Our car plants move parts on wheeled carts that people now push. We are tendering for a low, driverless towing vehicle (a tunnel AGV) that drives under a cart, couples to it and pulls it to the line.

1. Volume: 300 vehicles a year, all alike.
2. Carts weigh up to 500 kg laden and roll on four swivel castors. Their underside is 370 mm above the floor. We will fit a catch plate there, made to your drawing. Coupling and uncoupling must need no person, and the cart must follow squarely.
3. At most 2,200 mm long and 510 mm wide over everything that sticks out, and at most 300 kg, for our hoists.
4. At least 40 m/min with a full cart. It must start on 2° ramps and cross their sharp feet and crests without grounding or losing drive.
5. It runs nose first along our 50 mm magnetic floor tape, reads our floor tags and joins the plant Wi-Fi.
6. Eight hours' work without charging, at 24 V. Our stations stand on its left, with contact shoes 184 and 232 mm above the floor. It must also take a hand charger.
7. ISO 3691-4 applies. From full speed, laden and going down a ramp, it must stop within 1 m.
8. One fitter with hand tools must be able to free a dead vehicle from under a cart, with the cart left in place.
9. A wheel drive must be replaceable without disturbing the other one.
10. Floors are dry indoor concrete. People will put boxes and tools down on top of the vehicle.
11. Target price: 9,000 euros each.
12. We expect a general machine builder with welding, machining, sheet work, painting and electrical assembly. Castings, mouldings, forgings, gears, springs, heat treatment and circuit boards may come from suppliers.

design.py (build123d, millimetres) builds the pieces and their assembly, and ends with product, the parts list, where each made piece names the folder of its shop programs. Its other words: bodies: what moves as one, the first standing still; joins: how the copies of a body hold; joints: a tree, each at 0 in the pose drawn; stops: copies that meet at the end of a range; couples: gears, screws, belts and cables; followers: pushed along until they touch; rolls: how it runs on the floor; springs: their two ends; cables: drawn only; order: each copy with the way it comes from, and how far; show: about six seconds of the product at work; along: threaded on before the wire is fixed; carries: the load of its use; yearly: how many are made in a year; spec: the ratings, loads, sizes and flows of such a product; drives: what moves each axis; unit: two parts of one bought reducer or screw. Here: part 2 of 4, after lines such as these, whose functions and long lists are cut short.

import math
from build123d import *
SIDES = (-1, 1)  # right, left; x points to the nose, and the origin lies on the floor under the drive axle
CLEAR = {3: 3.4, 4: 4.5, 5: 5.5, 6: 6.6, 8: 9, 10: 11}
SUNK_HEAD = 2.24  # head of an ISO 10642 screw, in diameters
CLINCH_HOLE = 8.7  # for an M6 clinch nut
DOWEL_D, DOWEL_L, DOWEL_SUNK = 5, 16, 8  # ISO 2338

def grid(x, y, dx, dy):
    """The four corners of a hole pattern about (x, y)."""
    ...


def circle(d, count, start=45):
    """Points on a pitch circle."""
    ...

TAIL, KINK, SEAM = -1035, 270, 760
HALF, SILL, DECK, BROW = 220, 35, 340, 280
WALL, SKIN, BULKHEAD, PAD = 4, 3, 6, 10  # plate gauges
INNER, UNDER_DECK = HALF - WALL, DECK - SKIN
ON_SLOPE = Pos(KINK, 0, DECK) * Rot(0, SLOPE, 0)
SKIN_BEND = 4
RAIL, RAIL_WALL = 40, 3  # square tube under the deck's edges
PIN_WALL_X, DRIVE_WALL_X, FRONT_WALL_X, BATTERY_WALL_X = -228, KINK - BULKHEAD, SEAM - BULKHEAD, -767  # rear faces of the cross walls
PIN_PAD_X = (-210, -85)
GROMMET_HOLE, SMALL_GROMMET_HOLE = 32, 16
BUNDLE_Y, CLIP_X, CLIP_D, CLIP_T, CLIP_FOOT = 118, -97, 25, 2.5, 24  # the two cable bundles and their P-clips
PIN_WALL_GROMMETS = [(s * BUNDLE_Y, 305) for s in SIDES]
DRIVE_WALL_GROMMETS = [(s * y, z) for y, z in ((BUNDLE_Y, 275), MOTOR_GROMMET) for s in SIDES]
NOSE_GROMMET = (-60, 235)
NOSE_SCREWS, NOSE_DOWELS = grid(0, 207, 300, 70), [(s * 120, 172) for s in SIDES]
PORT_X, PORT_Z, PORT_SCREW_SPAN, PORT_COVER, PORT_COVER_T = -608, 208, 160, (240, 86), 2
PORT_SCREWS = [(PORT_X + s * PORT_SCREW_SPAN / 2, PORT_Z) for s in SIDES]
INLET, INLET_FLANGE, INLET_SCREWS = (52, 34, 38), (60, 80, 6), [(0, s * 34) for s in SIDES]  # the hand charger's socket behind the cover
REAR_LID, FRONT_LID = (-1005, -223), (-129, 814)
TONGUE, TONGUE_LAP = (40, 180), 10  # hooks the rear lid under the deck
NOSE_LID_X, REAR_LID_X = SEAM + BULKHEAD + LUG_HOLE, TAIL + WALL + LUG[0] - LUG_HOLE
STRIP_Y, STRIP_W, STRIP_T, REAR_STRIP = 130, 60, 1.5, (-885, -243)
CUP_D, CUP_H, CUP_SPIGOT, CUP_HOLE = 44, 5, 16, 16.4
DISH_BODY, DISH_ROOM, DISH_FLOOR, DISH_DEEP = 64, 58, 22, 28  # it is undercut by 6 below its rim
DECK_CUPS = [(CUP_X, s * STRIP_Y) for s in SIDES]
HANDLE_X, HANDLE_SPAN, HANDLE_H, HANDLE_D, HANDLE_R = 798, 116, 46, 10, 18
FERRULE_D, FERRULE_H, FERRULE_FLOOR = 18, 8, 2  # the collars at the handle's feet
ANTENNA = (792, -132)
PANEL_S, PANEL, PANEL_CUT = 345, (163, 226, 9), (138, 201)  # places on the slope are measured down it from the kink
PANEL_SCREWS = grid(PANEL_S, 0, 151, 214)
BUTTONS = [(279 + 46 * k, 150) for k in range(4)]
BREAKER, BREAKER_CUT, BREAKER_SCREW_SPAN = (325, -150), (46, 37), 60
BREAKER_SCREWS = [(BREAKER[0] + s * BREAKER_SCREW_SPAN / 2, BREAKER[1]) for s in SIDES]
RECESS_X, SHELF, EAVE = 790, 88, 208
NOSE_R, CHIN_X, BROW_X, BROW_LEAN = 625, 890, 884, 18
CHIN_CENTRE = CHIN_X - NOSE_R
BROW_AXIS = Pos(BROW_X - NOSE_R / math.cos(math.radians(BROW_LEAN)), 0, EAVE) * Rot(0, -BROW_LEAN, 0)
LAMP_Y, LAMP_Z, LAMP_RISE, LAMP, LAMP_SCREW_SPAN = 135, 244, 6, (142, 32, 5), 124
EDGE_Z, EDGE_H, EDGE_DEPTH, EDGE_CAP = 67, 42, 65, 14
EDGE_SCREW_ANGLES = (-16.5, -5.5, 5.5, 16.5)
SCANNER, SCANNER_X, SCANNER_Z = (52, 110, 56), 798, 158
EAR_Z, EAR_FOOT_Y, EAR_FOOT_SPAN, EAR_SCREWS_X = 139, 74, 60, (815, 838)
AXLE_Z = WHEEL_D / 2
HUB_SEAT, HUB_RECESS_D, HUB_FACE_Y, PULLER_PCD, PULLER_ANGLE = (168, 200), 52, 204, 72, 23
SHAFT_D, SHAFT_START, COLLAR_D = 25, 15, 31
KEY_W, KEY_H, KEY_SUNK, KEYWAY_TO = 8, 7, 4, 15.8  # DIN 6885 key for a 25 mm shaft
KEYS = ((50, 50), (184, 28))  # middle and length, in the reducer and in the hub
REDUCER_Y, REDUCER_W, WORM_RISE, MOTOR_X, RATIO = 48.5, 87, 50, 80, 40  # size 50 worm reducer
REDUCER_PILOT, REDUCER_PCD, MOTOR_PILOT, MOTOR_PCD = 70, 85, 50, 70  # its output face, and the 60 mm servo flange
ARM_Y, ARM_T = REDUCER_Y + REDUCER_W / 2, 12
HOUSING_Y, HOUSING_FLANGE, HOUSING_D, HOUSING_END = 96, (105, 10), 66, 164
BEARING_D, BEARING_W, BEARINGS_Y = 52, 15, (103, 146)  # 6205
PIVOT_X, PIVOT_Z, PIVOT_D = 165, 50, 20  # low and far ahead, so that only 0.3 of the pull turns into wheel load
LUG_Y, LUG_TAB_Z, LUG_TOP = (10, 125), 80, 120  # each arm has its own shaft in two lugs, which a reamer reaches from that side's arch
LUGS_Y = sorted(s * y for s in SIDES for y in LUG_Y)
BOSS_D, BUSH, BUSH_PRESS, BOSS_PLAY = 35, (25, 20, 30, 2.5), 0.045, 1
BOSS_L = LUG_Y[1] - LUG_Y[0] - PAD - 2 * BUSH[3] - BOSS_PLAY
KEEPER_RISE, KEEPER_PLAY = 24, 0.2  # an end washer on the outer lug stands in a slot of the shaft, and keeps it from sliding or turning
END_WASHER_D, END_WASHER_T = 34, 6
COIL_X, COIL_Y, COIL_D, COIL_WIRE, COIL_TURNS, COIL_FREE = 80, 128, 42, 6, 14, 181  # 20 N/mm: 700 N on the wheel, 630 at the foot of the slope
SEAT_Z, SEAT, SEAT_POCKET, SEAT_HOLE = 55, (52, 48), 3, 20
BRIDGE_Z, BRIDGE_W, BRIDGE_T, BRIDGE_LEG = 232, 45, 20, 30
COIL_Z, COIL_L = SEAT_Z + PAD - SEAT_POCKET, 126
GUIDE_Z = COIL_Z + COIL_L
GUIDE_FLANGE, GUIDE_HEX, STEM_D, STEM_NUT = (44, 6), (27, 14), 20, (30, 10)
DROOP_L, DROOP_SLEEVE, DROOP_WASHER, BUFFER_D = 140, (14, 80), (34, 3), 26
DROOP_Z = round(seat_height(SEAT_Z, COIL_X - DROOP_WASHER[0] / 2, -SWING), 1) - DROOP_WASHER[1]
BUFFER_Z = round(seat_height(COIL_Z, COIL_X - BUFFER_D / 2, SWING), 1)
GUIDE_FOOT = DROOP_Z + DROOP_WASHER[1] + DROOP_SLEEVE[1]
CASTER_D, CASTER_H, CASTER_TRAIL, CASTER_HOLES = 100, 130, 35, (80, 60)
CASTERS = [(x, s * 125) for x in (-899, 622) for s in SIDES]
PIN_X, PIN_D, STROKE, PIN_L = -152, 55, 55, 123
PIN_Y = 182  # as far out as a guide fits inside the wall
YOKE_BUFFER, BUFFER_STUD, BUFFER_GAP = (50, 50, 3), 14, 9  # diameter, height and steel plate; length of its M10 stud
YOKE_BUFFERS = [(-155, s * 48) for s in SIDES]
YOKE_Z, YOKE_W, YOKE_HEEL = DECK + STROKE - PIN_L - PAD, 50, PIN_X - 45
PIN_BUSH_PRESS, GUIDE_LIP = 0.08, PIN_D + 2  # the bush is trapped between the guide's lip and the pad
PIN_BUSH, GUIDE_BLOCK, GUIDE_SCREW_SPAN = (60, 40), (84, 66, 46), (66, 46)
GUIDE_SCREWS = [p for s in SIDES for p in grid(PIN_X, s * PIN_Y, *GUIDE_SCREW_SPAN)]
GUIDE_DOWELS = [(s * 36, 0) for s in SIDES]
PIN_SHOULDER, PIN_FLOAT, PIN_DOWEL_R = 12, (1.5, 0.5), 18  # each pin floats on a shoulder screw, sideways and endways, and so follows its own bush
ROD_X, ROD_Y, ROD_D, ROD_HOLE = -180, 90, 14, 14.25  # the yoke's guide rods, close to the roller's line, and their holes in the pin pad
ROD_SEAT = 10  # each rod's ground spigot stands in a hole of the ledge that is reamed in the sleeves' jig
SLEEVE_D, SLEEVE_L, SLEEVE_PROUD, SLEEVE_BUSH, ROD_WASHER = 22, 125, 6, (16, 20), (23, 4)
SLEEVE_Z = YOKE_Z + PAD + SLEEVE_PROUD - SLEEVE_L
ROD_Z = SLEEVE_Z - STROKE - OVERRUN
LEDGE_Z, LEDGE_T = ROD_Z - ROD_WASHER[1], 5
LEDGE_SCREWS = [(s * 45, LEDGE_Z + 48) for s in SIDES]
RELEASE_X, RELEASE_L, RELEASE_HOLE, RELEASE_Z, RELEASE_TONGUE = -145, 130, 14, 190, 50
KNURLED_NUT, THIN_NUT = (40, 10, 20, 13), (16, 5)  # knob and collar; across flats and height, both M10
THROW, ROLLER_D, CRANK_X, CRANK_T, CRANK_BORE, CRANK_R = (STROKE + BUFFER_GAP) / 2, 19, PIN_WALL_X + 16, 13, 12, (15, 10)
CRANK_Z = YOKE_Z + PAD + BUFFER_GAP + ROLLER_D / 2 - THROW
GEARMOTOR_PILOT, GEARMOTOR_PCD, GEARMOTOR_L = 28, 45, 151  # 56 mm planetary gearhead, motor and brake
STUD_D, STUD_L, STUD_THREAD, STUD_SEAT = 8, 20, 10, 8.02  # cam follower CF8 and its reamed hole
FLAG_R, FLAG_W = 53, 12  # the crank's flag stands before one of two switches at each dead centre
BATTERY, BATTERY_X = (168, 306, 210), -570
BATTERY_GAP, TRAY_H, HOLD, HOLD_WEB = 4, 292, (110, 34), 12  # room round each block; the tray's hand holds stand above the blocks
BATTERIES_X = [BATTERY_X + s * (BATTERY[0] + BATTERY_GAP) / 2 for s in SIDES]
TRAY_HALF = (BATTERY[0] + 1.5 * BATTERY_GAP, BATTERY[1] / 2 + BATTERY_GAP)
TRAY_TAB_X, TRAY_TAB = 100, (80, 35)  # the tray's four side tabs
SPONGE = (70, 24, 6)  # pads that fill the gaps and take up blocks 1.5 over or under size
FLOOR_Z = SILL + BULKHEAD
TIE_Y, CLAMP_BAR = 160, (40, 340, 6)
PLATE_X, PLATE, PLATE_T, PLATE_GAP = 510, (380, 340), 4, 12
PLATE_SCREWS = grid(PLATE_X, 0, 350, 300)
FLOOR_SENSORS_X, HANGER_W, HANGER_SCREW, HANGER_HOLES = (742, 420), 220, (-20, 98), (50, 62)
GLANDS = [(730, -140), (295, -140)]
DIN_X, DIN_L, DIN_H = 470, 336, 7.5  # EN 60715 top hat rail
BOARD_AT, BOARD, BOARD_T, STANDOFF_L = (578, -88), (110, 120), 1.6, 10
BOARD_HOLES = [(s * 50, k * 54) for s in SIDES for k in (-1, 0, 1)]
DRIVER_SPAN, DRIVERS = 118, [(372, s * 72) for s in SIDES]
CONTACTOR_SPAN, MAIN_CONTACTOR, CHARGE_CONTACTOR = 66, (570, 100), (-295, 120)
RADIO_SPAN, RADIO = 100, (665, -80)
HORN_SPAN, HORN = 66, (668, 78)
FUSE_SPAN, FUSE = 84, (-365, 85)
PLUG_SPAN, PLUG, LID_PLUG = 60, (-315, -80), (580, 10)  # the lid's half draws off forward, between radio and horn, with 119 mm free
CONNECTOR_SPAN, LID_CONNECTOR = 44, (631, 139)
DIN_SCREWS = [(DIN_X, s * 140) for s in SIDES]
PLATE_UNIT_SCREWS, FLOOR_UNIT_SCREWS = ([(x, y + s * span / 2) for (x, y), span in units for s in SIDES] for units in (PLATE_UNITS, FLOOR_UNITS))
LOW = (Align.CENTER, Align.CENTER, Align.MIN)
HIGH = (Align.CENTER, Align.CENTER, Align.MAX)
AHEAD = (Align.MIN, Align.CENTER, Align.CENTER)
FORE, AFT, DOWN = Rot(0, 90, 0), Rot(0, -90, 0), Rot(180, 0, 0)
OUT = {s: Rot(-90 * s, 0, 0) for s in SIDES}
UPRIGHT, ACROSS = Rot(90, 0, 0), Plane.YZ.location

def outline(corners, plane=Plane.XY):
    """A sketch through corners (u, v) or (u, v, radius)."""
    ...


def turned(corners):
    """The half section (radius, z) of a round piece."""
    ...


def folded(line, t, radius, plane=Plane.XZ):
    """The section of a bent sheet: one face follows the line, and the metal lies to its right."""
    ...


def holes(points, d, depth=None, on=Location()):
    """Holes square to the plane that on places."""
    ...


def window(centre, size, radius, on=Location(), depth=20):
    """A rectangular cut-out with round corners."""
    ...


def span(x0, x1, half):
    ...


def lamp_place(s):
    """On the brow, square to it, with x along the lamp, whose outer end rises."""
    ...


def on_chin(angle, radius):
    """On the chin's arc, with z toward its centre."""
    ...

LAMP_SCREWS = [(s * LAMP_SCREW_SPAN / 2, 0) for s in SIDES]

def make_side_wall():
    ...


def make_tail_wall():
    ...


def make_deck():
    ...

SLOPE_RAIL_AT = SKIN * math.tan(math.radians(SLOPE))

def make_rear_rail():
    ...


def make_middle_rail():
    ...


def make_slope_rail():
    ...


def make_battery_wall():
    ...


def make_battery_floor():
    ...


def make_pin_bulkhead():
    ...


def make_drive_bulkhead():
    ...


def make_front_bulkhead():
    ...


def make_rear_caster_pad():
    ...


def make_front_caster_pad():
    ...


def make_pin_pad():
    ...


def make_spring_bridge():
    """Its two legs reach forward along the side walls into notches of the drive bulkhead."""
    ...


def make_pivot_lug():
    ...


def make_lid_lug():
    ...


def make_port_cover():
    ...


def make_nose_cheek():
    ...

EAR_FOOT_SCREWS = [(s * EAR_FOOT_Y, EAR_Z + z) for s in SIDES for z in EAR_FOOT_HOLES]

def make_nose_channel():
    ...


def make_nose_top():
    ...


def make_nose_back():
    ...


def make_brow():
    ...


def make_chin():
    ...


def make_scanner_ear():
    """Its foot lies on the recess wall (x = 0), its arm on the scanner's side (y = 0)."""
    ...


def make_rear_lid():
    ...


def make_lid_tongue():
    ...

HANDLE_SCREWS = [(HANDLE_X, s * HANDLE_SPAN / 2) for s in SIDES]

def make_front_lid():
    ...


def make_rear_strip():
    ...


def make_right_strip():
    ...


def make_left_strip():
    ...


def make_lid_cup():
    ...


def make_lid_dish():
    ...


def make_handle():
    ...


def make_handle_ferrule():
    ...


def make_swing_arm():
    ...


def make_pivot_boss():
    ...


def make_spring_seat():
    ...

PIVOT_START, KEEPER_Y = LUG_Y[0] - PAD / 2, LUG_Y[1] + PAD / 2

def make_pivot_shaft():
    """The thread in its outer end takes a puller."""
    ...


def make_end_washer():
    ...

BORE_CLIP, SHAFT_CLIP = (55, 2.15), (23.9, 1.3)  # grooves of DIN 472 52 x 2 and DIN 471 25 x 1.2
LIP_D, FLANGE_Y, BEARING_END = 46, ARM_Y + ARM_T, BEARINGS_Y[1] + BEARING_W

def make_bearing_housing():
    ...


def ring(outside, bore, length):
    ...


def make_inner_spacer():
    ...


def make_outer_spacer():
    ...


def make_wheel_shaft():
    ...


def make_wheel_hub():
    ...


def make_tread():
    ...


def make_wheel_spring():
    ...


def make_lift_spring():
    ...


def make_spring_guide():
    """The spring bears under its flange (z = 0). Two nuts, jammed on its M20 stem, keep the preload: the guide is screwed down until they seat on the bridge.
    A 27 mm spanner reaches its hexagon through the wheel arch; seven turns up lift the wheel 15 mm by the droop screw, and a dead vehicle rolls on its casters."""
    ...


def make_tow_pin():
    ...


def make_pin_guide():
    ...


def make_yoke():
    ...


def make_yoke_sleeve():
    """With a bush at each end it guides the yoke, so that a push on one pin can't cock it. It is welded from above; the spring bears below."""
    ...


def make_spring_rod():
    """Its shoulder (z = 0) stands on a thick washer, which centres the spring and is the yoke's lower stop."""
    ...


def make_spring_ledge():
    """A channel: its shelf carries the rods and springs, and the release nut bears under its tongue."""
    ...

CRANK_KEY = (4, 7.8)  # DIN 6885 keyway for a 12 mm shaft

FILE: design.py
def make_crank():
    with BuildPart() as crank:
        hub, eye = CRANK_R
        lean = math.asin((hub - eye) / THROW)
        u, v = math.sin(lean), math.cos(lean)
        with BuildSketch() as plan:
            with BuildLine():
                ThreePointArc((hub * u, hub * v), (-hub, 0), (hub * u, -hub * v))
                Line((hub * u, -hub * v), (THROW + eye * u, -eye * v))
                ThreePointArc((THROW + eye * u, -eye * v), (THROW + eye, 0), (THROW + eye * u, eye * v))
                Line((THROW + eye * u, eye * v), (hub * u, hub * v))
            make_face()
            with Locations((0, FLAG_R / 2)):
                SlotCenterToCenter(FLAG_R, FLAG_W, rotation=90)
            for s in SIDES:
                fillet(plan.vertices().sort_by_distance((s * FLAG_W / 2, hub, 0))[0], 9)
        extrude(amount=CRANK_T)
        Hole(CRANK_BORE / 2)
        Box(CRANK_KEY[1], CRANK_KEY[0], 3 * CRANK_T, align=AHEAD, mode=Mode.SUBTRACT)
        holes([(THROW, 0)], STUD_SEAT)
        holes([(0, 0)], 5, hub - 2, Pos(-hub, 0, CRANK_T / 2) * AFT)
    return crank.part


# ---- Battery bay and electrics


def make_battery_tray():
    """Its ears drop over the tie rods and their nuts; only the clamp bar holds it down."""
    (long, wide), (tab_w, tab_h) = TRAY_HALF, TRAY_TAB
    with BuildPart() as tray:
        extrude(folded([(-long, TRAY_H + 1), (-long, SKIN), (long, SKIN), (long, TRAY_H + 1)], SKIN, SKIN_BEND), wide, both=True)
        left = [(wide - 12, -1), (wide - 12, 130, 40), (HOLD[0] / 2 + 15, TRAY_H, 15)]
        extrude(outline([*left, *((-c[0], *c[1:]) for c in left[::-1])], Plane.YZ), long + 10, both=True, mode=Mode.INTERSECT)
        for s in SIDES:
            side = folded([(-wide, tab_h), (-wide, SKIN), (wide, SKIN), (wide, tab_h)], SKIN, SKIN_BEND, Plane.YZ.offset(s * TRAY_TAB_X))
            extrude(side, tab_w / 2, both=True)
        with BuildSketch():
            RectangleRounded(44, 2 * TIE_Y + 24, 10)  # passes between the rails
        extrude(amount=SKIN)
        holes([(0, s * TIE_Y) for s in SIDES], 16)
        window((0, TRAY_H - HOLD_WEB - HOLD[1] / 2), HOLD, 12, ACROSS, long + 10)
    return tray.part


def make_clamp_bar():
    with BuildPart() as bar:
        with BuildSketch():
            RectangleRounded(*CLAMP_BAR[:2], 8)
        extrude(amount=CLAMP_BAR[2])
        holes([(0, s * TIE_Y) for s in SIDES], CLEAR[6])
    return bar.part


BOARD_POSTS = [(BOARD_AT[0] + x, BOARD_AT[1] + y) for x, y in BOARD_HOLES]


def make_electrical_plate():
    with BuildPart() as plate:
        with BuildSketch():
            with Locations((PLATE_X, 0)):
                RectangleRounded(*PLATE, 8)
        extrude(amount=PLATE_T)
        holes(PLATE_SCREWS, CLEAR[6])
        holes(PLATE_UNIT_SCREWS + DIN_SCREWS, 4)
        holes(BOARD_POSTS, 4.2)
    return plate.part


def make_sensor_hanger():
    """It hangs from the caster pad (z = 0); the sensor lies behind its leg (x = 0)."""
    with BuildPart() as hanger:
        extrude(folded([(HANGER_SCREW[0] - 10, 0), (SKIN, 0), (SKIN, SILL + 10 - CASTER_H)], SKIN, SKIN_BEND), HANGER_W / 2, both=True)
        holes([(HANGER_SCREW[0], s * HANGER_SCREW[1]) for s in SIDES], CLEAR[6])
        holes([(s * HANGER_HOLES[0], HANGER_HOLES[1] - CASTER_H) for s in SIDES], CLEAR[4], on=ACROSS)
    return hanger.part


def make_output_board():
    with BuildPart() as board:
        Box(*BOARD, BOARD_T, align=LOW)
        holes(BOARD_HOLES, 3.2)
    return board.part


# ---- Standard parts

KEY_SIZE = {3: 2.5, 4: 3, 5: 4, 6: 5, 8: 6, 10: 8}


def shank(d, length):
    return [(d / 2, 0.6 - length), (d / 2 - 0.6, -length), (0, -length)]


def socket(across, depth, top):
    with BuildSketch(Plane.XY.offset(top)) as hexagon:
        RegularPolygon(across / 2, 6, major_radius=False)
    extrude(hexagon.sketch, -depth, mode=Mode.SUBTRACT)


def cap_screw(d, length):
    head = {3: 5.5, 4: 7, 5: 8.5, 6: 10, 8: 13, 10: 16}[d] / 2
    with BuildPart() as screw:
        revolve(turned([(0, d), (head - d / 10, d), (head, 0.9 * d), (head, 0), (d / 2, 0), *shank(d, length)]))
        socket(KEY_SIZE[d], 0.55 * d, d)
    return screw.part


def button_screw(d, length):
    head, high = {3: 5.7, 4: 7.6, 5: 9.5, 6: 10.5}[d] / 2, 0.55 * d
    with BuildPart() as screw:
        revolve(turned([(0, high), (0.45 * head, high), (0.85 * head, 0.5 * high), (head, 0.15 * high), (head, 0), (d / 2, 0), *shank(d, length)]))
        socket({3: 2, 4: 2.5, 5: 3, 6: 4}[d], 0.6 * high, high)
    return screw.part


def sunk_screw(d, length):
    head = SUNK_HEAD * d / 2
    with BuildPart() as screw:
        revolve(turned([(0, 0), (head, 0), (d / 2, d / 2 - head), *shank(d, length)]))
        socket({4: 2.5, 5: 3, 8: 5}[d], 0.44 * d, 0)
    return screw.part


def nut(d, across, high):
    with BuildPart() as part:
        with BuildSketch():
            RegularPolygon(across / 2, 6, major_radius=False)
        extrude(amount=high)
        Hole(d / 2)
    return part.part


def make_set_screw():
    with BuildPart() as screw:
        revolve(turned([(0, 0), (2.5, 0), *shank(5, 8)]))
        socket(2.5, 2.3, 0)
    return screw.part


def shoulder_screw(length):
    with BuildPart() as screw:
        revolve(turned([(0, 9), (9, 9), (9, 0), (6, 0), (6, -length), (5, -length), *shank(10, length + 16)]))
        socket(6, 5, 9)
    return screw.part


def make_droop_screw():
    with BuildPart() as screw:
        revolve(turned([(0, 0), (5, 0), *shank(10, DROOP_L)]))
        with BuildSketch():
            RegularPolygon(8, 6, major_radius=False)
        extrude(amount=6.4)
    return screw.part


def make_dowel():
    r = DOWEL_D / 2
    with BuildPart() as dowel:
        revolve(turned([(0, 0), (r - 0.5, 0), (r, 0.5), (r, DOWEL_L - 0.5), (r - 0.5, DOWEL_L), (0, DOWEL_L)]))
    return dowel.part


TIE_L = 235


def threaded_rod(d, length):
    with BuildPart() as rod:
        revolve(turned([(0, 0), (d / 2, 0), *shank(d, length)]))
    return rod.part


def make_release_nut():
    knob, rim, collar, neck = KNURLED_NUT
    with BuildPart() as part:
        revolve(turned([(5, 0), (collar / 2, 0), (collar / 2, neck), (knob / 2, neck), (knob / 2, neck + rim), (5, neck + rim)]))
    return part.part


def make_buffer_stud():
    """The plate that the rubber is bonded to lies under z = 0."""
    with BuildPart() as stud:
        revolve(turned([(0, -YOKE_BUFFER[2]), (YOKE_BUFFER[0] / 2, -YOKE_BUFFER[2]), (YOKE_BUFFER[0] / 2, 0), (5, 0), (5, BUFFER_STUD - 0.6), (4.4, BUFFER_STUD), (0, BUFFER_STUD)]))
    return stud.part


def make_yoke_buffer():
    d, high, plate = YOKE_BUFFER
    with BuildPart() as buffer:
        revolve(turned([(0, -high), (d / 2, -high, 3), (d / 2, -plate), (0, -plate)]))
    return buffer.part


def key(length):
    with BuildPart() as part:
        with BuildSketch(Plane.YZ.offset(SHAFT_D / 2 - KEY_SUNK)):
            SlotOverall(length, KEY_W, rotation=90)
        extrude(amount=KEY_H)
    return part.part


def circlip(outside, bore, thick):
    with BuildPart() as clip:
        Cylinder(outside / 2, thick, align=HIGH)
        Hole(bore / 2)
        Box(outside, bore / 6, 3 * thick, align=AHEAD, mode=Mode.SUBTRACT)
    return clip.part


def make_bearing_outer():
    with BuildPart() as race:
        r = BEARING_D / 2
        revolve(turned([(16.9, 0.3), (22.5, 0.3), (22.5, 0), (r - 1, 0), (r, 1), (r, BEARING_W - 1), (r - 1, BEARING_W), (22.5, BEARING_W), (22.5, BEARING_W - 0.3), (16.9, BEARING_W - 0.3)]))
    return race.part


def make_bearing_inner():
    with BuildPart() as race:
        r = SHAFT_D / 2
        revolve(turned([(r, 1), (r + 1, 0), (16.8, 0), (16.8, BEARING_W), (r + 1, BEARING_W), (r, BEARING_W - 1)]))
    return race.part


def make_pivot_bush():
    outside, length, flange, thick = BUSH
    seat = (outside + BUSH_PRESS) / 2
    with BuildPart() as bush:
        revolve(turned([(PIVOT_D / 2 + 0.01, thick), (flange / 2, thick), (flange / 2, 0), (seat, 0), (seat, thick - length), (PIVOT_D / 2 + 0.01, thick - length)]))
    return bush.part


def open_grommet(hole, plate, lip):
    r, bore = hole / 2, hole / 2 - 3
    with BuildPart() as part:
        revolve(turned([(bore, -2.5), (r + lip, -2.5), (r + lip, 0), (r, 0), (r, plate), (r + lip, plate), (r + lip, plate + 2.5), (bore, plate + 2.5)]))
    return part.part


def make_cable_clip():
    """It hangs from z = 0; its foot points along x."""
    r = CLIP_D / 2 + CLIP_T
    with BuildPart() as clip:
        with BuildSketch(Plane.XZ):
            Rectangle(CLIP_FOOT + 7, CLIP_T, align=(Align.MIN, Align.MAX))
            with Locations((0, -r)):
                Circle(r)
                Circle(CLIP_D / 2, mode=Mode.SUBTRACT)
        extrude(amount=6, both=True)
        holes([(CLIP_FOOT, 0)], CLEAR[5])
    return clip.part


def make_tray_grip():
    """Its slot grips the edge that lies at z = 0."""
    with BuildPart() as grip:
        slot = SKIN / 2 - 0.1
        extrude(outline([(-6, 9), (-6, -4, 5), (6, -4, 5), (6, 9), (slot, 9), (slot, 0), (-slot, 0), (-slot, 9)], Plane.XZ), 42, both=True)
    return grip.part


def make_battery_pad():
    with BuildPart() as pad:
        Box(*SPONGE, align=LOW)
    return pad.part


def clinch_nut():
    with BuildPart() as part:
        revolve(turned([(3, -0.9), (CLINCH_HOLE / 2, -0.9), (CLINCH_HOLE / 2, 0), (5.5, 0), (5.5, 4), (3, 4)]))
    return part.part


def lock_nut(d, across, high, collar):
    with BuildPart() as part:
        with BuildSketch():
            RegularPolygon(across / 2, 6, major_radius=False)
        extrude(amount=high)
        with Locations((0, 0, high)):
            Cone(0.47 * across, 0.4 * across, collar, align=LOW)
        Hole(d / 2)
    return part.part


def make_gland():
    with BuildPart() as gland:
        revolve(turned([(3, -8), (6, -8), (6, 5.5), (8.35, 5.5), (8.35, 16), (6, 22), (3, 22)]))
        with BuildSketch():
            RegularPolygon(7.5, 6, major_radius=False)
            Circle(3, mode=Mode.SUBTRACT)
        extrude(amount=3.5)
    return gland.part


# ---- Bought units

WORM_AXIS = Pos(0, 0, WORM_RISE) * FORE
MOTOR_SCREWS = circle(MOTOR_PCD, 4)


def make_reducer_case():
    half = REDUCER_W / 2
    with BuildPart() as case:
        extrude(outline([(-60, -60, 8), (60, -60, 8), (60, 84, 8), (-60, 84, 8)], Plane.XZ), half - 6, both=True)
        Cylinder(52, REDUCER_W, rotation=(90, 0, 0))
        Cylinder(REDUCER_PILOT / 2 - 0.02, REDUCER_W + 5, rotation=(90, 0, 0))
        with Locations(*(Pos(x, 0, 84) for x in range(-40, 41, 16))):
            Box(9, 2 * half - 24, 12, mode=Mode.SUBTRACT)  # cooling ribs
        with Locations(WORM_AXIS * Pos(0, 0, -63)):
            Cylinder(24, MOTOR_X + 63, align=LOW)
        with Locations(WORM_AXIS * Pos(0, 0, MOTOR_X)):
            Box(64, 64, 12, align=HIGH)
            Hole(MOTOR_PILOT / 2 + 0.02, 3.5)
            Hole(12.2, MOTOR_X + 52)
        holes(MOTOR_SCREWS, 5, 12, WORM_AXIS * Pos(0, 0, MOTOR_X))
        Cylinder(40, 30.4, rotation=(90, 0, 0), mode=Mode.SUBTRACT)
        Cylinder(20.1, 2 * REDUCER_W, rotation=(90, 0, 0), mode=Mode.SUBTRACT)
        for s in SIDES:
            holes(circle(REDUCER_PCD, 4), 8, 16, Pos(0, s * half, 0) * OUT[s])
    return case.part


def make_reducer_output():
    with BuildPart() as output:
        Cylinder(20, REDUCER_W + 5)
        Cylinder(37.5, 30)
        Hole(SHAFT_D / 2)
        Box(KEYWAY_TO, KEY_W, 2 * REDUCER_W, align=AHEAD, mode=Mode.SUBTRACT)
    return output.part


def make_reducer_worm():
    """Along z from the motor's flange, like the motor's pieces."""
    with BuildPart() as worm:
        revolve(turned([(7, -4), (12, -4), (12, -MOTOR_X - 51.8), (0, -MOTOR_X - 51.8), (0, -30), (7, -30)]))
        Box(9.3, 5, 60, align=AHEAD, mode=Mode.SUBTRACT)
    return worm.part


def motor_section():
    with BuildSketch() as section:
        Rectangle(60, 60)
        with Locations(*grid(0, 0, 58, 58)):
            RectangleRounded(19, 19, 5, mode=Mode.SUBTRACT)
    return section.sketch


MOTOR_STACK, POWER_SOCKET, SIGNAL_SOCKET = (92, 126, 150), 78, 138  # ends of stator housing, brake and encoder; the sockets' places


def make_motor_stator():
    with BuildPart() as motor:
        Box(60, 60, 8, align=LOW)
        extrude(motor_section(), MOTOR_STACK[0])
        Cylinder(MOTOR_PILOT / 2, 3, align=HIGH)
        with Locations((-36, 0, POWER_SOCKET)):
            Box(12, 22, 24)  # power socket
        Hole(7.1)
        with Locations((0, 0, 14)):
            Cylinder(16.5, 72.4, align=LOW, mode=Mode.SUBTRACT)
        holes(MOTOR_SCREWS, CLEAR[5], 9)
    return motor.part


def make_motor_brake():
    with BuildPart() as brake:
        extrude(Pos(0, 0, MOTOR_STACK[0]) * motor_section(), MOTOR_STACK[1] - MOTOR_STACK[0])
        Hole(7.1)
    return brake.part


def make_motor_encoder():
    with BuildPart() as encoder:
        extrude(Pos(0, 0, MOTOR_STACK[1]) * motor_section(), MOTOR_STACK[2] - MOTOR_STACK[1])
        with Locations((-35, 0, SIGNAL_SOCKET)):
            Box(10, 18, 18)  # signal socket
        holes([(0, 0, MOTOR_STACK[1])], 14.2, 16)
    return encoder.part


def make_motor_rotor():
    with BuildPart() as rotor:
        revolve(turned([(0, -30), (6.99, -30), (6.99, 14.2), (16, 14.2), (16, 86.2), (6.99, 86.2), (6.99, 140), (0, 140)]))
        with Locations((0, 0, -17)):
            Box(9, 5, 20, align=AHEAD)
    return rotor.part


def make_caster_plate():
    with BuildPart() as plate:
        with BuildSketch():
            RectangleRounded(CASTER_HOLES[0] + 20, CASTER_HOLES[1] + 20, 10)
        extrude(amount=-5)
        Cylinder(34, 14, align=HIGH)
        revolve(turned([(0, -14), (8, -14), (8, -26.2), (14, -26.2), (14, -28), (0, -28)]))
        holes(grid(0, 0, *CASTER_HOLES), CLEAR[8])
    return plate.part


CASTER_AXLE = CASTER_D / 2 - CASTER_H


def make_caster_fork():
    with BuildPart() as fork:
        with Locations((0, 0, -14.1)):
            Cylinder(33, 12, align=HIGH)
        leg = [(24, -24), (-24, -24), (-CASTER_TRAIL - 16, CASTER_AXLE - 12, 10), (-CASTER_TRAIL + 10, CASTER_AXLE - 14, 10)]
        for s in SIDES:
            extrude(outline(leg, Plane.XZ.offset(s * 20)), 2, both=True)
        with Locations((-CASTER_TRAIL, 0, CASTER_AXLE)):
            Cylinder(6, 47, rotation=(90, 0, 0))
        Hole(8.1, 30)
    return fork.part


def make_caster_wheel():
    r = CASTER_D / 2
    with BuildPart() as wheel:
        revolve(turned([(6.05, -17.8), (13, -17.8), (15, -9), (34, -9), (37, -16), (r, -16, 4), (r, 16, 4), (37, 16), (34, 9), (15, 9), (13, 17.8), (6.05, 17.8)]))
    return wheel.part


GEARMOTOR_SCREWS = circle(GEARMOTOR_PCD, 4)


def make_gearmotor_case():
    with BuildPart() as case:
        revolve(turned([(6.1, 3), (GEARMOTOR_PILOT / 2, 3), (GEARMOTOR_PILOT / 2, 0), (28, 0), (28, -62), (24, -62), (24, -128), (26, -128), (26, -GEARMOTOR_L), (0, -GEARMOTOR_L), (0, -24.2), (14.2, -24.2), (14.2, -15.8), (6.1, -15.8)]))
        holes(GEARMOTOR_SCREWS, 5, 11)
    return case.part


def make_gearmotor_shaft():
    with BuildPart() as shaft:
        revolve(turned([(0, 28.5), (5.99, 28.5), (5.99, -16), (14, -16), (14, -24), (0, -24)]))
        with Locations((0, 0, 20)):
            Box(7.5, CRANK_KEY[0], 14, align=AHEAD)
    return shaft.part


def make_roller_stud():
    with BuildPart() as stud:
        revolve(turned([(0, 12), (6.5, 12), (6.5, 11), (5, 11), (5, 1), (6.5, 1), (6.5, 0), (STUD_D / 2, 0), *shank(STUD_D, STUD_L)]))
        socket(4, 4, 12)
    return stud.part


def make_roller():
    with BuildPart() as roller:
        r = ROLLER_D / 2
        revolve(turned([(5.05, 1.1), (6.6, 1.1), (6.6, 0.8), (r, 0.8), (r, 11.8), (6.6, 11.8), (6.6, 10.9), (5.05, 10.9)]))
    return roller.part


SENSOR_L = 45


def make_barrel_sensor():
    """M12 x 1; it looks along z from the origin."""
    with BuildPart() as sensor:
        revolve(turned([(0, 0), (6, 0), (6, 5 - SENSOR_L), (4, 5 - SENSOR_L), (4, -SENSOR_L), (0, -SENSOR_L)]))
    return sensor.part


def lamp_base(s):
    """Its rubber foot follows the brow."""
    with BuildPart() as base:
        with BuildSketch(Plane.XY.offset(LAMP[2])):
            SlotOverall(*LAMP[:2])
        extrude(amount=-15)
        chamfer(base.edges().group_by(Axis.Z)[-1], 2)
        with Locations(lamp_place(s).inverse() * BROW_AXIS):
            Cylinder(NOSE_R, 2 * DECK, rotation=(0, 0, 180), mode=Mode.SUBTRACT)
        holes(LAMP_SCREWS, CLEAR[3])
    return base.part


def make_lamp_lens():
    with BuildPart() as lens:
        with BuildSketch(Plane.XY.offset(LAMP[2])):
            SlotOverall(LAMP_SCREW_SPAN - 12, LAMP[1] - 5)
        extrude(amount=7)
        fillet(lens.edges().group_by(Axis.Z)[-1], 5)
        with Locations(*(Pos(25 * (k - 1.5), 0, LAMP[2] + 7) for k in range(4))):
            Cone(8, 5, 2, align=LOW)
    return lens.part


def round_nose(section, half_angle):
    return dict(profiles=Pos(CHIN_CENTRE, 0, EDGE_Z) * Rot(0, 0, -half_angle) * turned([(NOSE_R + c[0], *c[1:]) for c in section]), axis=Axis((CHIN_CENTRE, 0, 0), (0, 0, 1)), revolution_arc=2 * half_angle)


EDGE_RAIL = [(0, -13), (9, -13), (9, 13), (0, 13)]


def make_edge_rubber():
    half = EDGE_H / 2
    with BuildPart() as rubber:
        revolve(**round_nose([(0, -half - 1.5), (EDGE_DEPTH + 1.5, -half - 0.5, 20), (EDGE_DEPTH + 1.5, half + 0.5, 20), (0, half + 1.5)], 22))
        Box(4 * CHIN_X, 2 * (HALF - EDGE_CAP), DECK, mode=Mode.SUBTRACT)  # leaves the two end caps
        revolve(**round_nose([(0, -half), (EDGE_DEPTH, 1 - half, 19), (EDGE_DEPTH, half - 1, 19), (0, half)], 21))
        Box(4 * CHIN_X, 2 * HALF, DECK, mode=Mode.INTERSECT)
        revolve(**round_nose([(14, 4 - half, 3), (EDGE_DEPTH - 4, 5 - half, 15), (EDGE_DEPTH - 4, half - 5, 15), (14, half - 4, 3)], 18), mode=Mode.SUBTRACT)
        revolve(**round_nose(EDGE_RAIL, 19), mode=Mode.SUBTRACT)
    return rubber.part


def make_edge_rail():
    with BuildPart() as part:
        revolve(**round_nose(EDGE_RAIL, 19))
        for a in EDGE_SCREW_ANGLES:
            holes([(0, 0)], 5, 12, on_chin(a, NOSE_R))
    return part.part


def make_scanner_case():
    with BuildPart() as case:
        Box(*SCANNER, align=AHEAD)
        fillet(case.edges().filter_by(Axis.X), 3)
        for s in SIDES:
            side = Pos(0, s * SCANNER[1] / 2, 0)
            for x in EAR_SCREWS_X:
                holes([(0, 0)], 4, 9, side * Pos(x - SCANNER_X, 0, EAR_Z - SCANNER_Z) * OUT[s])
            with Locations(side * Pos(20, 0, 10) * OUT[s]):
                Cylinder(9, 3, align=LOW)  # cap of the setting port
            with Locations(side * Pos(20, 3 * s, 10)):
                Box(2, 3, 12, mode=Mode.SUBTRACT)  # its coin slot
    return case.part


def make_scanner_window():
    with BuildPart() as front:
        with Locations((SCANNER[0], 0, 0)):
            Box(12, *SCANNER[1:], align=AHEAD)
        chamfer(front.edges().filter_by(Axis.Z).group_by(Axis.X)[-1], 4)
    return front.part


SCREEN, PANEL_RIM = (90, 156, 1), (7, 0.6)  # the rim's width, and its height above the face


def make_panel_case():
    with BuildPart() as case:
        with BuildSketch():
            RectangleRounded(*PANEL[:2], 4)
        extrude(amount=PANEL[2])
        chamfer(case.edges().group_by(Axis.Z)[-1], 1.5)
        with BuildSketch():
            RectangleRounded(PANEL_CUT[0] - 1, PANEL_CUT[1] - 1, 2)
        extrude(amount=-32)
        with Locations((0, 0, PANEL[2])):
            Box(*SCREEN[:2], 2 * SCREEN[2], align=HIGH, mode=Mode.SUBTRACT)
        window((0, 0), [v - 2 * PANEL_RIM[0] for v in PANEL[:2]], 3, Pos(0, 0, PANEL[2]), PANEL_RIM[1])
        holes(PANEL_SCREWS, 4, 6.5, Pos(-PANEL_S, 0, 0))
    return case.part


def make_panel_screen():
    with BuildPart() as screen:
        with Locations((0, 0, PANEL[2] - SCREEN[2])):
            Box(*SCREEN, align=HIGH)
    return screen.part


BEZEL_H, BARREL_L = 7, 18


def make_button_bezel():
    with BuildPart() as bezel:
        revolve(turned([(0, BEZEL_H), (13.5, BEZEL_H), (14.8, BEZEL_H - 2), (14.8, 0), (11, 0), (11, -BARREL_L), (0, -BARREL_L)]))
    return bezel.part


def button_cap(profile):
    with BuildPart() as cap:
        revolve(turned([(0, BEZEL_H), *((r, BEZEL_H + z) for r, z in profile), (0, BEZEL_H + profile[-1][1])]))
    return cap.part


def make_selector_knob():
    with BuildPart() as knob:
        revolve(turned([(0, BEZEL_H), (13, BEZEL_H), (13, BEZEL_H + 6), (0, BEZEL_H + 6)]))
        with Locations((0, 0, BEZEL_H)):
            Box(8, 28, 20, align=LOW)
        fillet(knob.edges().group_by(Axis.Z)[-1], 2)
    return knob.part


def make_contact_block():
    with BuildPart() as block:
        Cylinder(14.5, 8, align=HIGH)
        with Locations((0, 0, -8)):
            Box(30, 30, 34, align=HIGH)
        Hole(11, BARREL_L)
    return block.part


def make_breaker():
    with BuildPart() as case:
        with Locations((0, 0, -SKIN)):
            Box(BREAKER_SCREW_SPAN + 14, BREAKER_CUT[1] - 1, 52, align=HIGH)
        with BuildSketch(Plane.XY.offset(-SKIN)):
            RectangleRounded(BREAKER_CUT[0] - 1, BREAKER_CUT[1] - 1, 1.5)
        extrude(amount=SKIN + 11)
        holes(BREAKER_SCREWS, 3, 8, Pos(-BREAKER[0], -BREAKER[1], -SKIN))
    return case.part


def make_breaker_lever():
    with BuildPart() as lever:
        extrude(outline([(-10, 11), (-2, 11), (-9, 18, 1), (-14, 16, 1)], Plane.XZ), 15, both=True)
    return lever.part


def make_antenna():
    with BuildPart() as antenna:
        revolve(turned([(0, -12), (3, -12), (3, 0), (7.5, 0), (7.5, 26), (5, 36), (5, 76), (0, 76)]))
        with Locations(Pos(0, 0, 71) * AFT):
            Cone(4.5, 3.8, 105, align=LOW)
    return antenna.part


def make_charging_plate():
    with BuildPart() as plate:
        with BuildSketch():
            RectangleRounded(*PORT_COVER, 12)
        extrude(amount=8)
        with Locations(*(Pos(s * 30, 0, 0) for s in SIDES)):
            Cylinder(6, 22, align=HIGH)  # terminals
        holes([(s * PORT_SCREW_SPAN / 2, 0) for s in SIDES], CLEAR[6])
    return plate.part


def make_charging_bar():
    with BuildPart() as bar:
        extrude(outline([(-100, 0), (100, 0), (88, 4), (-88, 4)], Plane.XZ), 10, both=True)
    return bar.part


def make_charging_socket():
    """Its mouth lies at z = 0, on the wall's inside."""
    with BuildPart() as inlet:
        with BuildSketch():
            RectangleRounded(*INLET_FLANGE[:2], 6)
        extrude(amount=-INLET_FLANGE[2])
        Box(*INLET, align=HIGH)
        window((0, 0), (38, 18), 2, depth=24)
        holes(INLET_SCREWS, 4)
    return inlet.part


POLE_Y, POLE_H, POLE_TAP = 100, 8, 12


def make_battery():
    """Its plus pole lies toward -y."""
    with BuildPart() as battery:
        with BuildSketch():
            RectangleRounded(*BATTERY[:2], 6)
        extrude(amount=BATTERY[2])
        chamfer(battery.edges().group_by(Axis.Z)[0], 4)
        with Locations(*(Pos(0, s * POLE_Y, BATTERY[2]) for s in SIDES)):
            Cylinder(9, POLE_H, align=LOW)
        holes([(0, s * POLE_Y, BATTERY[2] + POLE_H) for s in SIDES], 6, POLE_TAP)
        for s in SIDES:
            window((0, BATTERY[2] - 30), (90, 28), 6, Pos(0, s * BATTERY[1] / 2) * UPRIGHT, 15)  # grips
    return battery.part


def make_terminal_fuse():
    """Its bar is screwed on the plus pole."""
    with BuildPart() as fuse:
        extrude(outline([(*p, 4) for p in span(-11, 45, 11)]), 4)
        with Locations((33, 0, 4)):
            Box(24, 22, 26, align=LOW)
        Hole(CLEAR[6] / 2)
    return fuse.part


def footed(size, screw_span, details):
    """A case on a 2 mm foot with two M4 holes; details are its sockets and terminals, as (x, y, z, size)."""
    with BuildPart() as unit:
        with BuildSketch():
            RectangleRounded(min(size[0], 40), screw_span + 12, 3)
        extrude(amount=2)
        with BuildSketch():
            RectangleRounded(*size[:2], 2)
        extrude(amount=size[2])
        for x, y, z, block in details:
            with Locations((x, y, z)):
                Box(*block, align=LOW)
        holes([(0, s * screw_span / 2) for s in SIDES], CLEAR[4])
    return unit.part


def make_servo_driver():
    fins = [(x, 0, 34, (2, 96, 10)) for x in range(-8, 33, 8)]
    return footed((76, 104, 34), DRIVER_SPAN, [*fins, *((-26, y, 34, (12, 22, 12)) for y in (-39, -13, 13, 39))])


def make_contactor():
    return footed((56, 50, 62), CONTACTOR_SPAN, [(s * 14, 0, 62, (10, 10, 12)) for s in SIDES])


def make_radio():
    return footed((54, 84, 26), RADIO_SPAN, [(0, -25, 26, (9, 9, 8)), (0, 20, 26, (16, 16, 6))])


def make_fuse_holder():
    return footed((32, 68, 28), FUSE_SPAN, [(0, s * 22, 28, (10, 10, 10)) for s in SIDES])


def make_battery_plug():
    return footed((110, 46, 21), PLUG_SPAN, [(s * 40, 0, 21, (16, 36, 6)) for s in SIDES])


def make_lid_connector():
    return footed((60, 30, 20), CONNECTOR_SPAN, [(-15, 0, 20, (26, 24, 16)), (15, 0, 20, (26, 24, 16))])

def make_horn():
    with BuildPart() as horn:
        with BuildSketch():
            SlotOverall(HORN_SPAN + 14, 16, rotation=90)
        extrude(amount=2)
        revolve(turned([(0, 0), (26, 0), (26, 30), (22, 34), (6, 34), (6, 30), (0, 30)]))
        holes([(0, s * HORN_SPAN / 2) for s in SIDES], CLEAR[4])
    return horn.part


def make_din_rail():
    with BuildPart() as part:
        half = [(12.5, 1), (12.5, DIN_H), (17.5, DIN_H), (17.5, DIN_H - 1), (13.5, DIN_H - 1), (13.5, 0)]
        extrude(outline([*half, *((-x, z) for x, z in half[::-1])], Plane.XZ), DIN_L / 2, both=True)
        holes([(0, y) for _, y in DIN_SCREWS], CLEAR[4])
    return part.part


def din_module(length, width, height, step):
    """A case whose foot latches under the rail's lips; its terminals lie on the two shoulders."""
    a, b = length / 2, length / 2 - 16
    half = [(17.5, DIN_H), (17.5, DIN_H - 1), (16.9, DIN_H - 1), (18, DIN_H - 4), (19.2, DIN_H - 4), (19.2, DIN_H + 12), (21, DIN_H + 12), (21, 3), (a, 3), (a, height - step), (b, height - step), (b, height)]
    half = [(15.5, DIN_H), (15.5, DIN_H + 12), (17.5, DIN_H + 12), *half[1:]]
    with BuildPart() as module:
        extrude(outline([*half, *((-x, z) for x, z in half[::-1])], Plane.XZ), width / 2, both=True)
    return module.part


def floor_sensor(depth, width):
    with BuildPart() as sensor:
        with Locations((0, 0, SILL - CASTER_H)):
            Box(depth, width, 45, align=(Align.MAX, Align.CENTER, Align.MIN))
        fillet(sensor.edges().filter_by(Axis.Z), 3)
        holes([(s * HANGER_HOLES[0], HANGER_HOLES[1] - CASTER_H) for s in SIDES], 4, 9, ACROSS)
    return sensor.part


DIN_UNITS = {"PLC": (-103, 124), "Speed monitor": (-29, 22.5), "Safety relay": (5.5, 45), "Relay expansion": (40, 22.5), "DC converter": (78, 52), "Terminal block": (135, 60)}  # middle and width along the rail

if __name__ == "__main__":
    axle = {s: Pos(0, 0, AXLE_Z) * OUT[s] for s in SIDES}
    motor = {s: Pos(MOTOR_X, s * REDUCER_Y, AXLE_Z + WORM_RISE) * FORE for s in SIDES}
    pivot = {s: Pos(PIVOT_X, 0, PIVOT_Z) * OUT[s] for s in SIDES}
    strut = {s: Pos(COIL_X, s * COIL_Y, 0) for s in SIDES}
    port = {s: Pos(PORT_X, s * HALF, PORT_Z) * OUT[s] for s in SIDES}
    crank = Plane((CRANK_X, 0, CRANK_Z), (0, 0, 1), (1, 0, 0)).location
    gearmotor = crank * Pos(0, 0, PIN_WALL_X - CRANK_X)
    inlet = Pos(PORT_X, -INNER, PORT_Z) * OUT[-1]
    pin = [Pos(PIN_X, s * PIN_Y, YOKE_Z + PAD) * Rot(0, 0, -90 * s) for s in SIDES]
    guide = [Pos(PIN_X, s * PIN_Y, UNDER_DECK - PAD) for s in SIDES]
    rod = [Pos(ROD_X, s * ROD_Y, 0) for s in SIDES]
    buffer = [Pos(*p, YOKE_Z + PAD + YOKE_BUFFER[1]) for p in YOKE_BUFFERS]
    release = Pos(RELEASE_X, 0, RELEASE_Z - BUFFER_GAP) * DOWN
    plus_pole = Pos(BATTERIES_X[0], -POLE_Y, FLOOR_Z + SKIN + BATTERY[2] + POLE_H)
    boss_y = (sum(LUG_Y) - BOSS_L) / 2
    keeper = [Pos(PIVOT_X, s * KEEPER_Y, PIVOT_Z + KEEPER_RISE) * OUT[s] for s in SIDES]
    caster = [Pos(x, y, CASTER_H) for x, y in CASTERS]
    hanger = [Pos(x, 0, CASTER_H) for x in FLOOR_SENSORS_X]
    button = [ON_SLOPE * Pos(*p) for p in BUTTONS]
    cups = [*(Pos(*p, DECK) for p in DECK_CUPS), Pos(NOSE_LID_X, 0, BROW)]
    battery_top = FLOOR_Z + SKIN + BATTERY[2]
    bar_top = battery_top + CLAMP_BAR[2]
    pads = [*(Pos(BATTERY_X + k * TRAY_TAB_X, s * TRAY_HALF[1], FLOOR_Z + TRAY_TAB[1] - SPONGE[1] / 2) * OUT[-s] for k in SIDES for s in SIDES),
            *(Pos(BATTERY_X + x, 0, FLOOR_Z + BATTERY[2] / 2) * Rot(0, 0, 90) * OUT[s] for x, s in ((-TRAY_HALF[0], -1), (TRAY_HALF[0], 1), (-BATTERY_GAP / 2, -1)))]
    up = lambda z: Pos(0, 0, z)
    wall = lambda x: Pos(x, 0, 0) * ACROSS
    edge = lambda s, y, thick: Pos(0, s * (y + thick / 2) + thick / 2, 0) * UPRIGHT
    copies = lambda piece, places: [place * piece for place in places]

    assembly = Compound(children=[
        *copies(make_side_wall(), [edge(s, INNER, WALL) for s in SIDES]),  # Side wall
        up(SILL) * wall(TAIL) * make_tail_wall(),  # Tail wall-1
        Location() * make_deck(),  # Deck-1
        *copies(make_rear_rail(), [Pos(TAIL + WALL, s * (INNER - RAIL / 2), UNDER_DECK) for s in SIDES]),  # Rear rail
        *copies(make_middle_rail(), [Pos(PIN_PAD_X[1], s * (INNER - RAIL / 2), UNDER_DECK) for s in SIDES]),  # Middle rail
        *copies(make_slope_rail(), [ON_SLOPE * Pos(SLOPE_RAIL_AT, s * (INNER - RAIL / 2), -SKIN) for s in SIDES]),  # Slope rail
        up(SILL) * wall(BATTERY_WALL_X) * make_battery_wall(),  # Battery wall-1
        up(SILL) * make_battery_floor(),  # Battery floor-1
        wall(PIN_WALL_X) * make_pin_bulkhead(),  # Pin bulkhead-1
        wall(DRIVE_WALL_X) * make_drive_bulkhead(),  # Drive bulkhead-1
        wall(FRONT_WALL_X) * make_front_bulkhead(),  # Front bulkhead-1
        up(CASTER_H) * make_rear_caster_pad(),  # Rear caster pad-1
        up(CASTER_H) * make_front_caster_pad(),  # Front caster pad-1
        up(UNDER_DECK - PAD) * make_pin_pad(),  # Pin pad-1
        Pos(COIL_X, 0, BRIDGE_Z) * make_spring_bridge(),  # Spring bridge-1
        *copies(make_pivot_lug(), [Pos(PIVOT_X, y, PIVOT_Z) * UPRIGHT for y in LUGS_Y]),  # Pivot lug
        *copies(make_lid_lug(), [Pos(REAR_LID_X, 0, DECK - DISH_DEEP - PAD) * Rot(0, 0, 180), Pos(NOSE_LID_X, 0, BROW - SKIN - PAD)]),  # Lid lug
        *copies(clinch_nut(), [Pos(x, s * INNER, z) * OUT[-s] for s in SIDES for x, z in PORT_SCREWS]),  # Port nut
        port[-1] * make_port_cover(),  # Port cover-1
        *copies(button_screw(6, 12), [port[-1] * Pos(s * PORT_SCREW_SPAN / 2, 0, PORT_COVER_T) for s in SIDES]),  # Cover screw
        inlet * make_charging_socket(),  # Charging socket-1
        *copies(sunk_screw(4, 10), [inlet * Pos(*p, WALL) for p in INLET_SCREWS]),  # Socket screw
        port[1] * make_charging_plate(),  # Charging plate-1
        *copies(make_charging_bar(), [port[1] * Pos(0, s * 24, 8) for s in SIDES]),  # Charging bar
        *copies(button_screw(6, 16), [port[1] * Pos(s * PORT_SCREW_SPAN / 2, 0, 8) for s in SIDES]),  # Charging screw
        *copies(open_grommet(GROMMET_HOLE, BULKHEAD, 3), [wall(x) * Pos(*p) for x, points in ((PIN_WALL_X, PIN_WALL_GROMMETS), (DRIVE_WALL_X, DRIVE_WALL_GROMMETS), (FRONT_WALL_X, [NOSE_GROMMET])) for p in points]),  # Grommet
        *copies(make_gland(), [Pos(*p, CASTER_H) * DOWN for p in GLANDS]),  # Gland

        *copies(make_nose_cheek(), [edge(s, INNER, WALL) for s in SIDES]),  # Nose cheek
        Location() * make_nose_channel(),  # Nose channel-1
        up(BROW - SKIN) * make_nose_top(),  # Nose top-1
        wall(SEAM) * make_nose_back(),  # Nose back-1
        Location() * make_brow(),  # Brow-1
        Location() * make_chin(),  # Chin-1
        *copies(cap_screw(6, 12), [Pos(FRONT_WALL_X, *p) * AFT for p in NOSE_SCREWS]),  # Nose screw
        *copies(make_dowel(), [Pos(SEAM + BULKHEAD, *p) * AFT for p in NOSE_DOWELS]),  # Nose dowel
        lamp_place(-1) * lamp_base(-1),  # Right lamp-1
        lamp_place(1) * lamp_base(1),  # Left lamp-1
        lamp_place(-1) * make_lamp_lens(),  # Right lens-1
        lamp_place(1) * make_lamp_lens(),  # Left lens-1
        *copies(button_screw(3, 12), [lamp_place(s) * Pos(*p, LAMP[2]) for s in SIDES for p in LAMP_SCREWS]),  # Lamp screw
        Location() * make_edge_rubber(),  # Safety edge-1
        Location() * make_edge_rail(),  # Safety edge rail-1
        *copies(cap_screw(5, 10), [on_chin(a, NOSE_R - SKIN) for a in EDGE_SCREW_ANGLES]),  # Edge screw
        Pos(RECESS_X, 0, SCANNER_Z) * AFT * open_grommet(SMALL_GROMMET_HOLE, SKIN, 1.5),  # Scanner grommet-1
        Pos(SCANNER_X, 0, SCANNER_Z) * make_scanner_case(),  # Scanner-1
        Pos(SCANNER_X, 0, SCANNER_Z) * make_scanner_window(),  # Scanner window-1
        *copies(make_scanner_ear(), [Pos(RECESS_X, s * SCANNER[1] / 2, EAR_Z) * Rot(90 - 90 * s, 0, 0) for s in SIDES]),  # Scanner ear
        *copies(button_screw(4, 10), [Pos(x, s * (SCANNER[1] / 2 + SKIN), EAR_Z) * OUT[s] for s in SIDES for x in EAR_SCREWS_X]),  # Scanner screw
        *copies(button_screw(3, 8), [Pos(RECESS_X + SKIN, *p) * FORE for p in EAR_FOOT_SCREWS]),  # Ear screw

        up(UNDER_DECK) * make_rear_lid(),  # Rear lid-1
        Pos(REAR_LID[1] + TONGUE_LAP - TONGUE[0] / 2, 0, UNDER_DECK - SKIN) * make_lid_tongue(),  # Lid tongue-1
        *copies(make_rear_strip(), [Pos(0, s * STRIP_Y, DECK) for s in SIDES]),  # Rear strip
        Pos(REAR_LID_X, 0, DECK) * make_lid_dish(),  # Lid dish-1
        Location() * make_front_lid(),  # Front lid-1
        Location() * make_right_strip(),  # Right strip-1
        Location() * make_left_strip(),  # Left strip-1
        *copies(make_lid_cup(), cups),  # Lid cup
        *copies(sunk_screw(8, 16), [*(c * up(CUP_H) for c in cups), Pos(REAR_LID_X, 0, DECK - DISH_FLOOR)]),  # Lid screw
        *copies(make_handle_ferrule(), [Pos(*p, BROW) for p in HANDLE_SCREWS]),  # Handle ferrule
        Pos(HANDLE_X, 0, BROW + FERRULE_FLOOR) * make_handle(),  # Handle-1
        *copies(cap_screw(5, 12), [Pos(*p, BROW - SKIN) * DOWN for p in HANDLE_SCREWS]),  # Handle screw
        Pos(*ANTENNA, BROW) * make_antenna(),  # Antenna-1
        Pos(*ANTENNA, BROW - SKIN) * DOWN * nut(6, 10, 3.2),  # Antenna nut-1
        ON_SLOPE * Pos(PANEL_S, 0) * make_panel_case(),  # Touch panel-1
        ON_SLOPE * Pos(PANEL_S, 0) * make_panel_screen(),  # Touch screen-1
        *copies(cap_screw(4, 8), [ON_SLOPE * Pos(*p, -SKIN) * DOWN for p in PANEL_SCREWS]),  # Panel screw
        button[0] * make_button_bezel(),  # Reset button-1
        button[0] * button_cap([(13, 0), (13, 10), (11, 12)]),  # Reset cap-1
        button[1] * make_button_bezel(),  # Start button-1
        button[1] * button_cap([(11.5, 0), (11.5, 3), (10.5, 4)]),  # Start cap-1
        button[2] * make_button_bezel(),  # Selector-1
        button[2] * make_selector_knob(),  # Selector knob-1
        button[3] * make_button_bezel(),  # Stop button-1
        button[3] * button_cap([(12, 0), (12, 4), (16, 6), (17, 18), (20, 20), (20, 24), (17, 27), (9, 28)]),  # Stop mushroom-1
        *copies(make_contact_block(), [b * up(-SKIN) for b in button]),  # Contact block
        ON_SLOPE * Pos(*BREAKER) * make_breaker(),  # Main breaker-1
        ON_SLOPE * Pos(*BREAKER) * make_breaker_lever(),  # Breaker lever-1
        *copies(button_screw(3, 8), [ON_SLOPE * Pos(*p) for p in BREAKER_SCREWS]),  # Breaker screw

        *copies(make_swing_arm(), [up(AXLE_Z) * edge(s, ARM_Y, ARM_T) for s in SIDES]),  # Swing arm
        *copies(make_pivot_boss(), [pivot[s] * up(boss_y) for s in SIDES]),  # Pivot boss
        *copies(make_spring_seat(), [strut[s] * up(SEAT_Z) for s in SIDES]),  # Spring seat
        *copies(make_pivot_bush(), [pivot[s] * end for s in SIDES for end in (up(boss_y) * DOWN, up(boss_y + BOSS_L))]),  # Pivot bush
        *copies(make_pivot_shaft(), [pivot[s] * up(PIVOT_START) * Rot(0, 0, -90 * s) for s in SIDES]),  # Pivot shaft
        *copies(make_end_washer(), [*(axle[s] * up(HUB_SEAT[1]) for s in SIDES), *keeper]),  # End washer
        *copies(sunk_screw(8, 20), [*(axle[s] * up(HUB_SEAT[1] + END_WASHER_T) for s in SIDES), *(k * up(END_WASHER_T) for k in keeper)]),  # End screw
        *copies(make_bearing_housing(), axle.values()),  # Bearing housing
        *copies(cap_screw(8, 35), [axle[s] * Pos(*p, FLANGE_Y + HOUSING_FLANGE[1]) for s in SIDES for p in circle(REDUCER_PCD, 4)]),  # Housing screw
        *copies(make_bearing_outer(), [axle[s] * up(y) for s in SIDES for y in BEARINGS_Y]),  # Bearing outer ring
        *copies(make_bearing_inner(), [axle[s] * up(y) for s in SIDES for y in BEARINGS_Y]),  # Bearing inner ring
        *copies(make_outer_spacer(), [axle[s] * up(BEARINGS_Y[0] + BEARING_W) for s in SIDES]),  # Outer spacer
        *copies(make_inner_spacer(), [axle[s] * up(BEARINGS_Y[0] + BEARING_W) for s in SIDES]),  # Inner spacer
        *copies(circlip(BORE_CLIP[0], LIP_D, 2), [axle[s] * up(BEARINGS_Y[0]) for s in SIDES]),  # Bore circlip
        *copies(circlip(COLLAR_D, SHAFT_CLIP[0], 1.2), [axle[s] * up(BEARINGS_Y[0]) for s in SIDES]),  # Shaft circlip
        *copies(make_wheel_shaft(), axle.values()),  # Wheel shaft
        *copies(key(KEYS[0][1]), [axle[s] * up(KEYS[0][0]) for s in SIDES]),  # Reducer key
        *copies(key(KEYS[1][1]), [axle[s] * up(KEYS[1][0]) for s in SIDES]),  # Hub key
        *copies(make_wheel_hub(), axle.values()),  # Wheel hub
        *copies(make_tread(), axle.values()),  # Tread
        *copies(make_reducer_case(), [Pos(0, s * REDUCER_Y, AXLE_Z) for s in SIDES]),  # Reducer case
        *copies(make_reducer_output(), [axle[s] * up(REDUCER_Y) for s in SIDES]),  # Reducer output
        *copies(make_reducer_worm(), motor.values()),  # Reducer worm
        *copies(make_motor_stator(), motor.values()),  # Motor stator
        *copies(make_motor_rotor(), motor.values()),  # Motor rotor
        *copies(make_motor_brake(), motor.values()),  # Motor brake
        *copies(make_motor_encoder(), motor.values()),  # Motor encoder
        *copies(cap_screw(5, 16), [motor[s] * Pos(*p, 8) for s in SIDES for p in MOTOR_SCREWS]),  # Motor screw
        *copies(make_wheel_spring(), [strut[s] * up(COIL_Z) for s in SIDES]),  # Wheel spring
        *copies(make_spring_guide(), [strut[s] * up(GUIDE_Z) for s in SIDES]),  # Spring guide
        *copies(nut(STEM_D, *STEM_NUT), [strut[s] * up(BRIDGE_Z + BRIDGE_T + k * STEM_NUT[1]) for k in (0, 1) for s in SIDES]),  # Preload nut
        *copies(ring(BUFFER_D, DROOP_SLEEVE[0] - 0.5, GUIDE_FOOT - BUFFER_Z), [strut[s] * up(BUFFER_Z) for s in SIDES]),  # Buffer
        *copies(ring(DROOP_SLEEVE[0], 10.5, DROOP_SLEEVE[1]), [strut[s] * up(DROOP_Z + DROOP_WASHER[1]) for s in SIDES]),  # Droop sleeve
        *copies(ring(DROOP_WASHER[0], CLEAR[10], DROOP_WASHER[1]), [strut[s] * up(DROOP_Z) for s in SIDES]),  # Droop washer
        *copies(make_droop_screw(), [strut[s] * up(DROOP_Z) * DOWN for s in SIDES]),  # Droop screw

        *copies(make_caster_plate(), caster),  # Caster plate
        *copies(make_caster_fork(), caster),  # Caster fork
        *copies(make_caster_wheel(), [c * Pos(-CASTER_TRAIL, 0, CASTER_AXLE) * UPRIGHT for c in caster]),  # Caster wheel
        *copies(cap_screw(8, 16), [c * Pos(*p, -5) * DOWN for c in caster for p in grid(0, 0, *CASTER_HOLES)]),  # Caster screw

        *copies(make_tow_pin(), pin),  # Tow pin
        *copies(make_dowel(), [p * Pos(PIN_DOWEL_R, 0, DOWEL_SUNK - DOWEL_L) for p in pin]),  # Pin dowel
        *copies(make_pin_guide(), guide),  # Pin guide
        *copies(make_dowel(), [g * Pos(*p, -DOWEL_SUNK) for g in guide for p in GUIDE_DOWELS]),  # Guide dowel
        *copies(ring(PIN_BUSH[0] + PIN_BUSH_PRESS, PIN_D, PIN_BUSH[1]), [Pos(PIN_X, s * PIN_Y, UNDER_DECK - PAD - PIN_BUSH[1]) for s in SIDES]),  # Pin bush
        *copies(cap_screw(8, 55), [Pos(*p, UNDER_DECK - PAD - GUIDE_BLOCK[2]) * DOWN for p in GUIDE_SCREWS]),  # Guide screw
        Pos(PIN_X, 0, YOKE_Z) * make_yoke(),  # Yoke-1
        *copies(make_yoke_sleeve(), [r * up(SLEEVE_Z) for r in rod]),  # Yoke sleeve
        *copies(ring(SLEEVE_BUSH[0] + BUSH_PRESS, ROD_D, SLEEVE_BUSH[1]), [r * up(SLEEVE_Z + z) for r in rod for z in (1, SLEEVE_L - SLEEVE_BUSH[1] - 1)]),  # Sleeve bush
        *copies(shoulder_screw(PIN_SHOULDER), [p * up(-PAD - PIN_FLOAT[1]) * DOWN for p in pin]),  # Pin screw
        *copies(make_lift_spring(), [r * up(LEDGE_Z) for r in rod]),  # Lift spring
        *copies(make_spring_rod(), [r * up(ROD_Z) for r in rod]),  # Spring rod
        *copies(ring(ROD_WASHER[0], ROD_SEAT + 0.2, ROD_WASHER[1]), [r * up(LEDGE_Z) for r in rod]),  # Rod washer
        *copies(ring(18, 6.4, 1.6), [r * up(LEDGE_Z - LEDGE_T) * DOWN for r in rod]),  # Foot washer
        *copies(cap_screw(6, 16), [r * up(LEDGE_Z - LEDGE_T - 1.6) * DOWN for r in rod]),  # Rod screw
        *copies(make_yoke_buffer(), buffer),  # Yoke buffer
        *copies(make_buffer_stud(), buffer),  # Buffer stud
        *copies(nut(10, *THIN_NUT), [*buffer, Pos(RELEASE_X, 0, YOKE_Z) * DOWN]),  # Thin nut
        Pos(RELEASE_X, 0, YOKE_Z + PAD) * threaded_rod(10, RELEASE_L),  # Release rod-1
        release * make_release_nut(),  # Release nut-1
        release * up(KNURLED_NUT[1] + KNURLED_NUT[3]) * lock_nut(10, 16, 8.4, 3),  # Stop nut-1
        Location() * make_spring_ledge(),  # Spring ledge-1
        *copies(cap_screw(6, 12), [Pos(PIN_WALL_X + BULKHEAD + LEDGE_T, *p) * FORE for p in LEDGE_SCREWS]),  # Ledge screw
        gearmotor * make_gearmotor_case(),  # Pin gearmotor-1
        gearmotor * make_gearmotor_shaft(),  # Gearmotor shaft-1
